We build gas-insulated switchgear and small oil-filled transformers. We need a plug-in bushing that takes one phase through the earthed tank wall to a screened rubber elbow connector.

1. Volume is 20,000 a year. Aim for a works cost of €35 or less.
2. Ratings: 24 kV, 250 A, 50 Hz; 12.5 kA for one second; 125 kV impulse; partial discharge under 10 pC.
3. The elbow fits EN 50181 interface A: cone Ø31 at the tip, Ø32.5 at the foot, 48 mm long, with a stop shoulder Ø48.5 at least 9 mm high. Its slotted, sprung Ø7.9 pin enters 32 mm.
4. A wire bail holds the elbow. It needs two opposite Ø4 eyes, 68 mm apart, their edges at least 7 mm clear of the face behind. Each takes 500 N, leaning 15° toward the axis.
5. The bushing goes in from outside, through a Ø74 hole in a wall 3 to 6 mm thick. Some transformer tanks have Ø80 holes.
6. Our clamp ring stays: bore Ø72, four M10 studs on Ø123. It bears on a 15° sloping face and accepts a flange Ø104 to 111, 24 to 27 mm thick at the rim.
7. One renewable rubber gasket seals the tank. Its squeeze must not depend on clamp torque.
8. Inside, a lug with a 10.5 mm hole is held by an M10 nut at up to 10 Nm. The busbar may push 500 N sideways there. Nothing may reach beyond 145 mm from the wall's outer face, and bare live metal stays 100 mm from the inner face.
9. A voltage indicator connects from outside by an M4 ring terminal. It needs 10 to 25 pF to the line.
10. Mass is 1.5 kg at most, so that one fitter can hold it while clamping.

The maker is a medium-voltage component firm with presswork, machining, plating, welding, moulding, resin casting and a high-voltage laboratory. Foundries, forges, extruders, wire formers and rubber moulders supply it.

---

**What the wall and the elbow leave open**

The elbow fixes the outside and the clamp fixes the flange. What remains is how to keep 24 kV away from an earthed hole only 74 mm across. The working voltage to earth is 24/√3 = 13.9 kV. I set myself a limit of 3 kV/mm in solid insulation, because discharge must stay under 10 pC for the life of the tank. I take all heights from the face that lands on the wall, positive into the tank.

The insulation and the flange can be one piece, or a slim insulator can sit in a metal flange. A metal flange saves resin but adds a machined part and a second joint to seal. The €35 aim decides for one casting with all the metal cast in. Silica-filled epoxy suits it: it is rigid enough to clamp and it bonds to primed metal. A thermoplastic moulding this thick would be prone to voids, and each void is a place for discharge.

**The copper**

The Ø7.9 pin brings its own spring, so the socket is a plain bore, reamed to Ø7.93 and 35 mm deep. In a Ø14 rod its wall has π/4 × (14² − 7.93²) = 105 mm², or 2.4 A/mm² at 250 A. Aluminium would be cheaper, but the fault current rules it out. At 12.5 kA the wall carries 120 A/mm². One second of that heats warm copper by about 90 K and the same wall in aluminium by over 200 K, right where the resin is bonded to it.

Ø14 all the way would leave the lug too small a seat. With its edge rounded it offers only 46 mm² round a 10.5 mm hole. Ø18 gives 140 mm² and 1.8 A/mm². Ø18 all the way would cut the resin at the cone's tip from 8.5 to 6.5 mm. So the rod is Ø14 through the cone and the wall, then ramps up to Ø18 between 24 and 30 mm inside. It is turned from one hard-drawn bar, with silvered contacts.

The M10 stud has a Ø8 relief. At 10 Nm the nut pulls about 10/(0.2 × 0.010) = 5 kN, which is 100 MPa in the neck. With torsion added, that is about half of yield. The lug seats 1 mm beyond the resin, so the resin takes no clamping load. Three round coves, 1 mm deep, lock the rod lengthwise: one behind the socket and two near the stud. A knurl between the last two, drawn plain, takes the nut's torque.

**Keeping the field off the hole's edge**

With nothing between rod and wall, the field would crowd at the edge of the hole and cross the thin gap round the body. The indicator needs a buried electrode anyway, so I make that electrode a coaxial screen and let it do both jobs. It runs from −36 to +16 mm, past both faces of the thickest wall.

Its bore is 35.2 mm, which leaves 10.6 mm of resin over the rod. The field at the rod is 13.9/(7 × ln(17.6/7)) = 2.15 kV/mm. A Ø30 screen would raise that to 2.7. A Ø42 screen would leave only about 1 mm of resin between its end and the side of the stop shoulder; Ø36 leaves 4 mm. With a resin permittivity of 4, a closed tube of this size would have about 12.5 pF before the ends add their share.

A closed tube would be simplest, but resin shrinks more than brass. Cooling from 140 °C, the core would try to draw about 0.03 mm away from the tube, in stressed insulation. I perforate 0.4 mm soft brass instead, with Ø6 holes and webs of about 1 mm. The resin runs through, and the lattice yields with it. Woven mesh would do the same but leaves loose wire ends, and at 20,000 a year a die for strip is justified. Both ends are rolled outward into Ø2.5 beads, so their cut edges lie behind the tube's own wall, out of the rod's field.

A brass wire staple joins the screen to a blind M4 insert in the flange's rim. One leg is soldered along a plain strip of the screen. The other is brazed right through the insert and anchors it. The insert stands 0.4 mm proud of its resin seat, so the ring terminal lands on brass.

**Flange, seal and bail**

The rim is Ø110 and 25 mm thick, with the 15° face behind it. A Ø73.5 collar centres the body in the Ø74 hole. A flat gasket between plain faces would be squeezed as hard as the fitter tightens. I put a bought 98 × 88 × 5 ring in a groove 4 mm deep, so the rim lands at 20% squeeze. The groove is Ø97 outside, so the ring is pushed in 1 mm tight, stays put during mounting and is backed against the gas. EPDM serves gas tanks; oil tanks need the same ring in an oil-resistant rubber.

Inside, the resin tapers from Ø51 to Ø30 at 118 mm. Carrying the collar's diameter to the lug would add about 0.6 kg and break the mass limit.

The bail pulls on two 2.5 mm steel plates, each with one eye outside and a second hole buried for the resin to key into. At the resin face, the sideways part of the pull bends the plate: 500 × sin 15° × 12 mm over 10.4 mm³ is 149 MPa, and the direct pull adds 19. That is under half of S355's yield. The plates stay separate from the screen, since joining them to it would short the indicator.

**Holding loose metal in a mould**

Vacuum casting ties up a mould for hours. Pressure gelation should take about 20 minutes, or 6,700 mould-hours a year, which two moulds can cover. The halves part at the flange's wall face, so no seam crosses the cone or the groove. The rim, shoulder and collar get 0.5° of draft and the groove 2°. The insert points sideways, so a loose piece carries it and leaves a low pad on the rim.

The screen is limp and must not drift toward the rod. The insert holds it at one place. At its outer end, three fins on a small hoop sit in the mould's recess for the shoulder and guide the bead with 0.1 mm of play. The hoop is pressed from filled epoxy like the body's and blasted, so it bonds into the casting.

Assembly runs in this order:
1. Braze the staple into the insert, then solder it to the screen with tin-silver, which survives 140 °C.
2. Blast or wash the buried metal, prime it where it must bond, and preheat.
3. Stand the conductor on the mould's socket pin. Add the spacer, the screen with its insert, and the bail plates.
4. Close, fill from below, gel, demould and post-cure.

**Check against the brief**

1. Cost: not costed, so the €35 isn't shown. Parts, casting and routine tests must be priced before release, with the loose ring and the limiter named below. The single casting, the one-bar conductor and the stamped screen and plates serve it.
2. Current: 2.4 A/mm² at most in the rod. Temperature rise, fault heating, impulse and discharge, also at the edges of the screen's holes: to be tested.
3. Interface A: met, with a 10 mm shoulder and a 35 mm socket. The copper nose stands 0.8 mm out of the cone, so I want a trial fit with the elbow.
4. Bail: the eyes are 68 mm apart and 8 mm clear, and the steel carries the load. The grip in the resin is to be tested.
5. Wall: met for Ø74. In a Ø80 hole the collar doesn't centre the body. At its full 3.25 mm of play the gasket would start only about 0.2 mm outside the hole's edge and bulge over it when squeezed. Bushings for these tanks therefore come with a loose plastic ring in the box, 3 mm thick and 6 mm long, slit so that it grips the collar. At Ø79.5 it leaves 0.25 mm of play, so the hole's edge stays within 40.25 mm of the axis, and the squeezed gasket, about Ø84 inside, clears it by over 1.5 mm. The seal is still to be tested.
6. Clamp: met for the flange itself, Ø110 and 25 mm thick at the rim. The insert's resin seat reaches radius 55.9 at its edges, just past a Ø111 circle, so it must lie between two studs. The bail plates' corners clear the Ø72 bore by 0.4 mm with the ring centred. Plates of 3 mm would leave only 0.15 mm, which tolerances can use up. Off-centre, the body's 0.25 mm of play in the hole leaves 0.15 mm for the ring's own play on its studs, a figure I still have to ask for. If it is more, the plates' outer corners must be bevelled. The fit with the ring off-centre is to be tested.
7. Gasket squeeze: met, 20%, set by the rim. Leakage, also along the copper, is to be tested.
8. Inside: lengths met. The stud ends at 139 mm, and bare live metal starts 112 mm from the inner face of a 6 mm wall. The 500 N side load gives under 5 MPa in the taper, and about 14 MPa at the wall's outer face if only the core inside the screen carried it. Filled epoxy breaks at roughly 70 MPa when cold; whether it bears a lasting push at working heat, with the screen's holes as notches, is to be tested. In the stud's neck it adds 500 × 2 N·mm over 50 mm³, or 20 MPa. With the nut's pull and torsion that makes about 150 MPa, against some 250 at yield: met. The live metal's distance from the wall suits gas or oil, not open air.
9. Indicator: M4 met, with the terminal turned to lie between two clamp studs; about 12.5 pF worked for a closed tube, to be tested. The terminal must always be wired to earth or to an indicator, or the screen floats. Whoever touches it then could get a shock, and protection against that is missed: a voltage limiter must join the terminal to an earthed clamp stud and stay on when the indicator comes off. Its rating has to be matched to the indicator and its fixing worked out, and it adds to the cost.
10. Mass: met, about 1.2 kg.

**The open terminal**

The model that follows doesn't have the limiter, and that holds up release of every bushing. It shows the bushing as it goes into a Ø74 hole, so without the loose centring ring.

design.py (build123d, millimetres) builds the pieces and their assembly, and ends with product, the parts list, where each made piece names the folder of its shop programs. Its other words: joins: how the copies of a body hold; order: each copy with the way it comes from, and how far; stands: false if it is held, hung or bolted down; mounted: what a wall, door or bench holds; part_of: the larger machine; in_place: wound, tied or threaded where it sits; yearly: how many are made in a year; spec: the ratings, loads, sizes and flows of such a product; tools: tool points with their payload.

FILE: design.py
"""Cast-epoxy plug-in bushing with an interface A outer cone, 24 kV, 250 A."""
from math import radians, tan

from build123d import *


# Heights (_Z) run along the axis, from the face that lands on the tank wall into the tank.
# Flange and collar: 24 kV / 250 A mounting, four M10 studs on 123 round a wall hole of 74, in which the collar centres
FLANGE_D, FLANGE_T = 110, 25
CLAMP_SLOPE, CLAMP_RISE = 15, 5  # sloping face under the clamp
GROOVE_OD, GROOVE_ID, GROOVE_DEPTH = 97, 76, 4
GASKET_OD, GASKET_ID, GASKET_T = 98, 88, 5
COLLAR_D, COLLAR_H = 73.5, 8
DRAFT, CORE_DRAFT = 0.5, 2
EDGE_R, CORNER_R = 0.5, 1

# Outer cone: EN 50180 / EN 50181 interface A
CONE_TIP_D, CONE_FOOT_D, CONE_L = 31, 32.5, 48
SHOULDER_D, SHOULDER_H = 48.5, 10  # the elbow's stop
CROWN_Z = -FLANGE_T - CLAMP_RISE
FOOT_Z = CROWN_Z - SHOULDER_H
TIP_Z = FOOT_Z - CONE_L

# Taper inside the tank
TAPER_ROOT_D, TAPER_END_D, TAPER_Z = 51, 30, 118
TAPER_ROOT_R, TAPER_END_R = 4, 3

# Conductor; its M10 stud takes a lug with a hole of 10.5, tightened on the shoulder
BAR_D, LUG_Z = 18, TAPER_Z + 1
NOSE_Z = TIP_Z - 0.8  # its rounded edge stands in a pocket of the mould, so the resin ends square on the rod
STUD_D, STUD_PITCH, STUD_L, STUD_CHAMFER = 10, 1.5, 20, 1
RELIEF_D, RELIEF_L = 8, 2
END_Z = LUG_Z + STUD_L
ROD_D, RAMP_Z, RAMP_L, BLEND_R = 14, 24, 6, 3  # slim through cone and screen
COVE_ZS, COVE_R, COVE_DEPTH = (95, 111), 4, 1  # lock it in the resin, a knurl between them
CONE_COVE_Z = -46  # locks it at the cone's end too, behind the socket
SOCKET_D, SOCKET_L = 7.93, 35  # interface A socket, a plain bore: the spring is the elbow's slotted 7.9 pin
PILOT_D, PILOT_L = 7.7, 37  # drilled ahead of the reamer
MOUTH_D, MOUTH_ANGLE = 9.5, 60  # the pin's lead-in
DRILL_POINT = 140

# Tap insert: M4 terminal of the screen, on a flat seat on the pad in the rim
TAP_Z, PAD_W, PAD_H, SEAT_H = -13, 16, 0.25, 0.3
INSERT_D, INSERT_CHAMFER, INSERT_FACE = 7, 0.3, FLANGE_D / 2 + SEAT_H + 0.4
TAP_D, TAP_PITCH, TAP_DRILL, TAP_MOUTH_D = 4, 0.7, 3.3, 4.6
INSERT_L, TAP_L, TAP_DRILL_L = 18, 8, 11
CROSS_D, CROSS_AT = 2.6, 14.5  # the lead is brazed right through this hole, and anchors the insert

# Screen round the conductor where it passes the wall: a soft lattice that the resin runs through and that shrinks with it
SCREEN_D, SCREEN_L, SCREEN_T, SCREEN_Z = 36, 52, 0.4, -10
MESH_D, MESH_PITCH, MESH_ROWS, MESH_COLUMNS = 6, 6, 8, 29
LAND_ANGLE = 32  # between the first and the last column, for the seam and the lead
BEAD_D, BEAD_ANGLE = 2.5, 270  # both ends are rolled outward, so cut edge and hollow lie out of the field
BEAD_X, BEAD_Z = SCREEN_D / 2 - SCREEN_T + BEAD_D / 2, (SCREEN_L - BEAD_D) / 2
MESH = [  # angle and height of each hole
    (LAND_ANGLE / 2 + column * (360 - LAND_ANGLE) / (MESH_COLUMNS - 1), (row - (MESH_ROWS - 1) / 2) * MESH_PITCH)
    for row in range(MESH_ROWS) for column in range(row % 2, MESH_COLUMNS, 2)]
LEAD_WIRE, LEAD_BEND_R, LEAD_LEG = 2.5, 4, 9  # a staple: one leg on the screen, one through the insert
BED = 0.04
LEAD_FOOT_X = SCREEN_D / 2 + LEAD_WIRE / 2 - BED
LEAD_REACH = INSERT_FACE - CROSS_AT - LEAD_FOOT_X

# Screen spacer: its fins sit in the mould's recess for the shoulder and hold the screen's outer bead on the axis
FINS, FIN_W, FIN_Z, FIN_PLAY, TOE, GUIDE_L = 3, 3, -37.5, 0.1, 1, 3
HOOP_OD, HOOP_ID, HOOP_T, HOOP_Z = 54, 46, 2.5, -25
GUIDE_R, GUIDE_Z = BEAD_X + BEAD_D / 2 + FIN_PLAY, SCREEN_Z - BEAD_Z - TOE
SPACER_BORE = [  # toe under the bead, guide, lead-in
    (GUIDE_R - TOE, FIN_Z), (GUIDE_R - TOE, GUIDE_Z - TOE), (GUIDE_R, GUIDE_Z), (GUIDE_R, GUIDE_Z + GUIDE_L),
    (HOOP_ID / 2, HOOP_Z)]

# Bail holders, on the flat crown and clear of the clamp: one eye for the bail and one to key into the resin.
# Bail and elbow jacket earth them; wired to the screen, they would short the tap.
HOLDER_W, HOLDER_T, HOLDER_PCD, HOLDER_ANGLE, EYE_Z = 10, 2.5, 68, 40, -40
HOLDERS, EYE_D, EYE_SPAN = 2, 4, 21

TAP_ANGLE = 37

INSERT_AT = Pos(INSERT_FACE, 0, TAP_Z) * Rot(0, 90, 0)
SCREEN_AT = Pos(0, 0, SCREEN_Z)
LEAD_AT = Pos(LEAD_FOOT_X, 0, TAP_Z)
HOLDERS_AT = [
    Rot(0, 0, HOLDER_ANGLE + i * 360 / HOLDERS) * Pos((HOLDER_PCD - HOLDER_T) / 2, 0, EYE_Z + EYE_SPAN / 2) * Rot(0, 90, 0)
    for i in range(HOLDERS)
]
POSE = Pos(0, 0, FLANGE_D / 2) * Rot(0, 90, 180 + TAP_ANGLE)


def lean(length, angle):
    """How far a face at that angle runs out over that length."""
    return length * tan(radians(angle))


def corners(sketch, *points):
    """The vertices of a sketch that lie at those points."""
    return [sketch.vertices().sort_by_distance(point)[0] for point in points]


def drill_tip(d):
    return lean(d / 2, 90 - DRILL_POINT / 2)


def conductor_outline(crest_d=STUD_D):
    """Half section of the conductor without its socket; ramp and coves are blended against discharge."""
    with BuildSketch() as half:
        Polygon(
            (0, NOSE_Z), nose := (ROD_D / 2, NOSE_Z), (ROD_D / 2, RAMP_Z), (BAR_D / 2, RAMP_Z + RAMP_L),
            lug_edge := (BAR_D / 2, LUG_Z), root := (RELIEF_D / 2, LUG_Z), run_out := (RELIEF_D / 2, LUG_Z + RELIEF_L),
            (crest_d / 2, LUG_Z + RELIEF_L + STUD_CHAMFER), (crest_d / 2, END_Z - STUD_CHAMFER),
            (STUD_D / 2 - STUD_CHAMFER, END_Z), (0, END_Z), align=None)
        with Locations((ROD_D / 2, CONE_COVE_Z), *[(BAR_D / 2, z) for z in COVE_ZS]), Locations((COVE_R - COVE_DEPTH, 0)):
            Circle(COVE_R, mode=Mode.SUBTRACT)
        fillet(half.vertices().filter_by_position(Axis.Y, TIP_Z, TAPER_Z), BLEND_R)
        fillet(corners(half, root, run_out), CORNER_R)
        fillet(corners(half, nose, lug_edge), EDGE_R)
    return half.sketch


def conductor_solid():
    with BuildPart() as rod:
        with BuildSketch(Plane.XZ):
            add(conductor_outline())
        revolve(axis=Axis.Z)
    return rod.part


def make_conductor():
    mouth_l = lean((MOUTH_D - SOCKET_D) / 2, 90 - MOUTH_ANGLE / 2)
    with BuildPart() as conductor:
        add(conductor_solid())
        with BuildSketch(Plane.XZ), Locations((0, NOSE_Z)):  # socket
            Polygon(
                (0, 0), (MOUTH_D / 2, 0), (SOCKET_D / 2, mouth_l), (SOCKET_D / 2, SOCKET_L), (PILOT_D / 2, SOCKET_L),
                (PILOT_D / 2, PILOT_L), (0, PILOT_L + drill_tip(PILOT_D)), align=None)
        revolve(axis=Axis.Z, mode=Mode.SUBTRACT)
    return conductor.part


def insert_solid():
    with BuildPart() as insert:
        Cylinder(INSERT_D / 2, INSERT_L, align=(Align.CENTER, Align.CENTER, Align.MAX))
        chamfer(insert.edges().filter_by(GeomType.CIRCLE), INSERT_CHAMFER)
    return insert.part


def make_tap_insert():
    with BuildPart() as insert:
        add(insert_solid())
        with BuildSketch(Plane.XZ):  # the thread is blind, so no resin gets in
            Polygon(
                (0, 0), (0, -TAP_DRILL_L - drill_tip(TAP_DRILL)), (TAP_DRILL / 2, -TAP_DRILL_L), (TAP_DRILL / 2, -TAP_L),
                (TAP_D / 2, -TAP_L), (TAP_D / 2, (TAP_D - TAP_MOUTH_D) / 2), (TAP_MOUTH_D / 2, 0), align=None)
        revolve(axis=Axis.Z, mode=Mode.SUBTRACT)
        with BuildSketch(Plane.YZ), Locations((0, -CROSS_AT)):
            Circle(CROSS_D / 2)
        extrude(amount=INSERT_D, both=True, mode=Mode.SUBTRACT)
    return insert.part


def make_screen(unrolled=0):
    """With unrolled: the plain tube, that much longer at each end in place of its bead."""
    with BuildPart() as screen:
        with BuildSketch(Plane.XZ):
            with Locations((SCREEN_D / 2, 0)):
                Rectangle(SCREEN_T, BEAD_Z + unrolled, align=(Align.MAX, Align.MIN))
            if not unrolled:
                with BuildLine():
                    outer, inner = (CenterArc((BEAD_X, BEAD_Z), BEAD_D / 2, 180, -BEAD_ANGLE),
                                    CenterArc((BEAD_X, BEAD_Z), BEAD_D / 2 - SCREEN_T, 180, -BEAD_ANGLE))
                    Line(outer @ 0, inner @ 0)
                    Line(outer @ 1, inner @ 1)
                make_face()
            mirror(about=Plane.XZ)
        revolve(axis=Axis.Z)
        with BuildSketch(*[Rot(0, 0, angle) * Pos(SCREEN_D / 2 + SCREEN_T, 0, z) * Rot(0, 90, 0) for angle, z in MESH]):
            Circle(MESH_D / 2)
        extrude(amount=-3 * SCREEN_T, mode=Mode.SUBTRACT)
    return screen.part


def make_screen_spacer():
    with BuildPart() as spacer:
        with BuildSketch(Plane.XY.offset(HOOP_Z)):
            Circle(HOOP_OD)
        extrude(amount=-HOOP_T)
        with BuildSketch(Plane.XY.offset(HOOP_Z)), PolarLocations(SHOULDER_D / 2, FINS, start_angle=180):
            Rectangle(HOOP_OD / 2, FIN_W)
        extrude(amount=FIN_Z - HOOP_Z, taper=CORE_DRAFT)
        with BuildSketch(Plane.XZ) as half:
            Polygon(
                *reversed(SPACER_BORE), (SHOULDER_D / 2 + lean(FIN_Z - FOOT_Z, DRAFT), FIN_Z),
                root := (SHOULDER_D / 2 + lean(SHOULDER_H, DRAFT), CROWN_Z),
                (HOOP_OD / 2 - lean(HOOP_Z - CROWN_Z, CORE_DRAFT), CROWN_Z), (HOOP_OD / 2, HOOP_Z), align=None)
            fillet(corners(half, root), CORNER_R)
        revolve(axis=Axis.Z, mode=Mode.INTERSECT)
    return spacer.part


def make_screen_lead():
    tip, back = LEAD_LEG / 2, -LEAD_LEG / 2 - LEAD_BEND_R
    with BuildPart() as lead:
        with BuildLine(Plane.XZ):
            FilletPolyline((0, tip), (0, back), (LEAD_REACH, back), (LEAD_REACH, tip), radius=LEAD_BEND_R)
        with BuildSketch(Plane.XY.offset(tip)):
            Circle(LEAD_WIRE / 2)
        sweep()
    return lead.part


def make_bail_holder():
    with BuildPart() as holder:
        with BuildSketch():
            SlotCenterToCenter(EYE_SPAN, HOLDER_W)
            with GridLocations(EYE_SPAN, 0, 2, 1):
                Circle(EYE_D / 2, mode=Mode.SUBTRACT)
        extrude(amount=HOLDER_T)
    return holder.part


def make_body():
    rim_r = FLANGE_D / 2 - lean(FLANGE_T, DRAFT)
    groove_draft = lean(GROOVE_DEPTH, CORE_DRAFT)
    pad_plane = Plane(origin=((GROOVE_OD + FLANGE_D) / 4, 0, TAP_Z), x_dir=(0, 0, 1), z_dir=(1, 0, 0))
    with BuildPart() as body:
        with BuildSketch(Plane.XZ) as half:
            Polygon(
                (0, TIP_Z),
                cone_tip := (CONE_TIP_D / 2, TIP_Z),
                cone_foot := (CONE_FOOT_D / 2, FOOT_Z),
                shoulder_edge := (SHOULDER_D / 2, FOOT_Z),
                shoulder_root := (SHOULDER_D / 2 + lean(SHOULDER_H, DRAFT), CROWN_Z),
                crown := (rim_r - lean(CLAMP_RISE, 90 - CLAMP_SLOPE), CROWN_Z),
                rim_back := (rim_r, -FLANGE_T),
                rim_front := (FLANGE_D / 2, 0),
                outer_lip := (GROOVE_OD / 2, 0),
                outer_floor := (GROOVE_OD / 2 - groove_draft, -GROOVE_DEPTH),
                inner_floor := (GROOVE_ID / 2 + groove_draft, -GROOVE_DEPTH),
                inner_lip := (GROOVE_ID / 2, 0),
                (COLLAR_D / 2, 0),
                collar_edge := (COLLAR_D / 2 - lean(COLLAR_H, DRAFT), COLLAR_H),
                taper_root := (TAPER_ROOT_D / 2, COLLAR_H),
                taper_end := (TAPER_END_D / 2, TAPER_Z),
                (0, TAPER_Z), align=None)
            fillet(corners(half, taper_root), TAPER_ROOT_R)
            fillet(corners(half, taper_end), TAPER_END_R)
            fillet(corners(half, cone_tip, shoulder_edge, shoulder_root, crown, rim_back, outer_floor, inner_floor), CORNER_R)
            fillet(corners(half, cone_foot, rim_front, outer_lip, inner_lip, collar_edge), EDGE_R)
        revolve(axis=Axis.Z)
        with BuildPart():  # U-shaped pad that follows the rim, formed by the loose piece that carries the insert
            with BuildSketch(pad_plane):
                Circle(PAD_W / 2)
                Rectangle(-TAP_Z - EDGE_R, PAD_W, align=(Align.MIN, Align.CENTER))
            extrude(amount=PAD_W)
            Cylinder(FLANGE_D / 2 + PAD_H, 2 * FLANGE_T, mode=Mode.INTERSECT)
        with BuildSketch(pad_plane):  # flat seat for a ring terminal
            Circle(PAD_W / 2)
        extrude(amount=FLANGE_D / 2 + SEAT_H - pad_plane.origin.X)
        cast_in = [
            conductor_solid(), SCREEN_AT * make_screen(), LEAD_AT * make_screen_lead(), INSERT_AT * insert_solid(),
            make_screen_spacer(), *[place * make_bail_holder() for place in HOLDERS_AT]]
        for insert in cast_in:
            add(insert, mode=Mode.SUBTRACT)
    return body.part


if __name__ == "__main__":
    assembly = Compound(children=[
        POSE * make_body(),  # Body-1
        POSE * make_conductor(),  # Conductor-1
        POSE * SCREEN_AT * make_screen(),  # Screen-1
        POSE * make_screen_spacer(),  # Screen spacer-1
        POSE * LEAD_AT * make_screen_lead(),  # Screen lead-1
        POSE * INSERT_AT * make_tap_insert(),  # Tap insert-1
        *[POSE * place * make_bail_holder() for place in HOLDERS_AT],  # Bail holder
    ])

KV, RED = 24, "#b8291f plastic"
BAIL_SLANT = 15  # the bail pulls this far toward the axis
INWARD, OUTWARD, AWAY_FROM_TAP = [1, 0, 0], [-1, 0, 0], list(-POSE.x_axis.direction)
product = {
    "name": "Interface A 250 A epoxy bushing",
    "yearly": 20000,
    "pieces": {
        "Body": {"folder": "body", "material": "cast epoxy", "finish": RED},
        "Conductor": {"folder": "conductor", "material": "copper ETP", "finish": "silver", "threads": [
            {"male": True, "d": STUD_D, "pitch": STUD_PITCH, "from": [0, 0, LUG_Z + RELIEF_L], "to": [0, 0, END_Z]}]},
        "Screen": {"folder": "screen", "material": "brass C260", "finish": "brass"},
        "Screen spacer": {"folder": "screen_spacer", "material": "epoxy moulding compound", "finish": RED},
        "Screen lead": {"folder": "screen_lead", "material": "brass C260", "finish": "brass"},
        "Tap insert": {"folder": "tap_insert", "material": "brass C360", "finish": "brass", "threads": [
            {"male": False, "d": TAP_D, "pitch": TAP_PITCH, "from": [0, 0, 0], "to": [0, 0, -TAP_L]}]},
        "Bail holder": {"folder": "bail_holder", "material": "structural steel S355", "finish": "zinc steel"},
    },
    "joins": [
        ["Tap insert-1", "Screen lead-1", "solder"],  # silver braze, made first, so that the next joint can't loosen it
        ["Screen lead-1", "Screen-1", "solder"],  # tin-silver, which bears the mould's 140 C; the flux is washed off
        # cast in; conductor and insert are knurled against turning, but drawn plain
        *[["Body-1", insert, "overmould"] for insert in (
            "Conductor-1", "Screen-1", "Screen spacer-1", "Screen lead-1", "Tap insert-1", "Bail holder-1", "Bail holder-2")],
    ],
    "order": [
        {"group": "screen", "steps": [
            {"put": ["Screen lead-1"]},
            {"put": ["Tap insert-1"], "from": INWARD, "travel": 20},
            {"put": ["Screen-1"], "from": AWAY_FROM_TAP, "travel": 20}]},
        # conductor, spacer and holders don't touch: the mould holds them until the resin gels
        {"put": ["Conductor-1"]},
        {"put": ["Screen spacer-1"], "from": INWARD, "travel": END_Z - FOOT_Z},
        {"put": ["@screen"], "from": INWARD, "travel": END_Z - FOOT_Z},
        {"put": ["Bail holder-1", "Bail holder-2"], "from": INWARD, "travel": END_Z - FOOT_Z},
        {"put": ["Body-1"], "in_place": "poured"},  # fed into the shut mould under pressure, then post-cured
    ],
    "stands": False,
    "mounted": ["Body-1"],
    "part_of": "gas-insulated switchgear",
    "spec": {
        "volts": KV * 1000, "amps": 250, "hz": 50, "ka": 12.5, "bil_kv": 125, "watts_lost": 2, "grams": 1200,
        "size": [END_Z - NOSE_Z, FLANGE_D, FLANGE_D],
        "gasket": f"EPDM {GASKET_OD} x {GASKET_ID} x {GASKET_T}", "stud_newton_metres": 10,
        "mates": [
            ["Body-1", "cone A"], ["Body-1", "bushing 24/250", [0, 0, FLANGE_D / 2], INWARD],
            ["Conductor-1", "stud M10", [LUG_Z, 0, FLANGE_D / 2], INWARD], ["Tap insert-1", "M4"]],
        "swap": {"pull": OUTWARD, "grip": "Body-1", "release": "bail and elbow, clamp nuts, lug nut",
                 "live": False, "tools": True},
        "loads": [
            *[{"on": f"Bail holder-{i}", "newtons": 500, "at": list((POSE * place * Pos(EYE_SPAN / 2, 0, 0)).position),
               "way": list((POSE * place * Rot(0, BAIL_SLANT, 0)).x_axis.direction)} for i, place in enumerate(HOLDERS_AT, 1)],
            {"on": "Conductor-1", "newtons": 500, "way": [0, 0, -1], "at": [LUG_Z + RELIEF_L, 0, FLANGE_D / 2]}],
    },
}
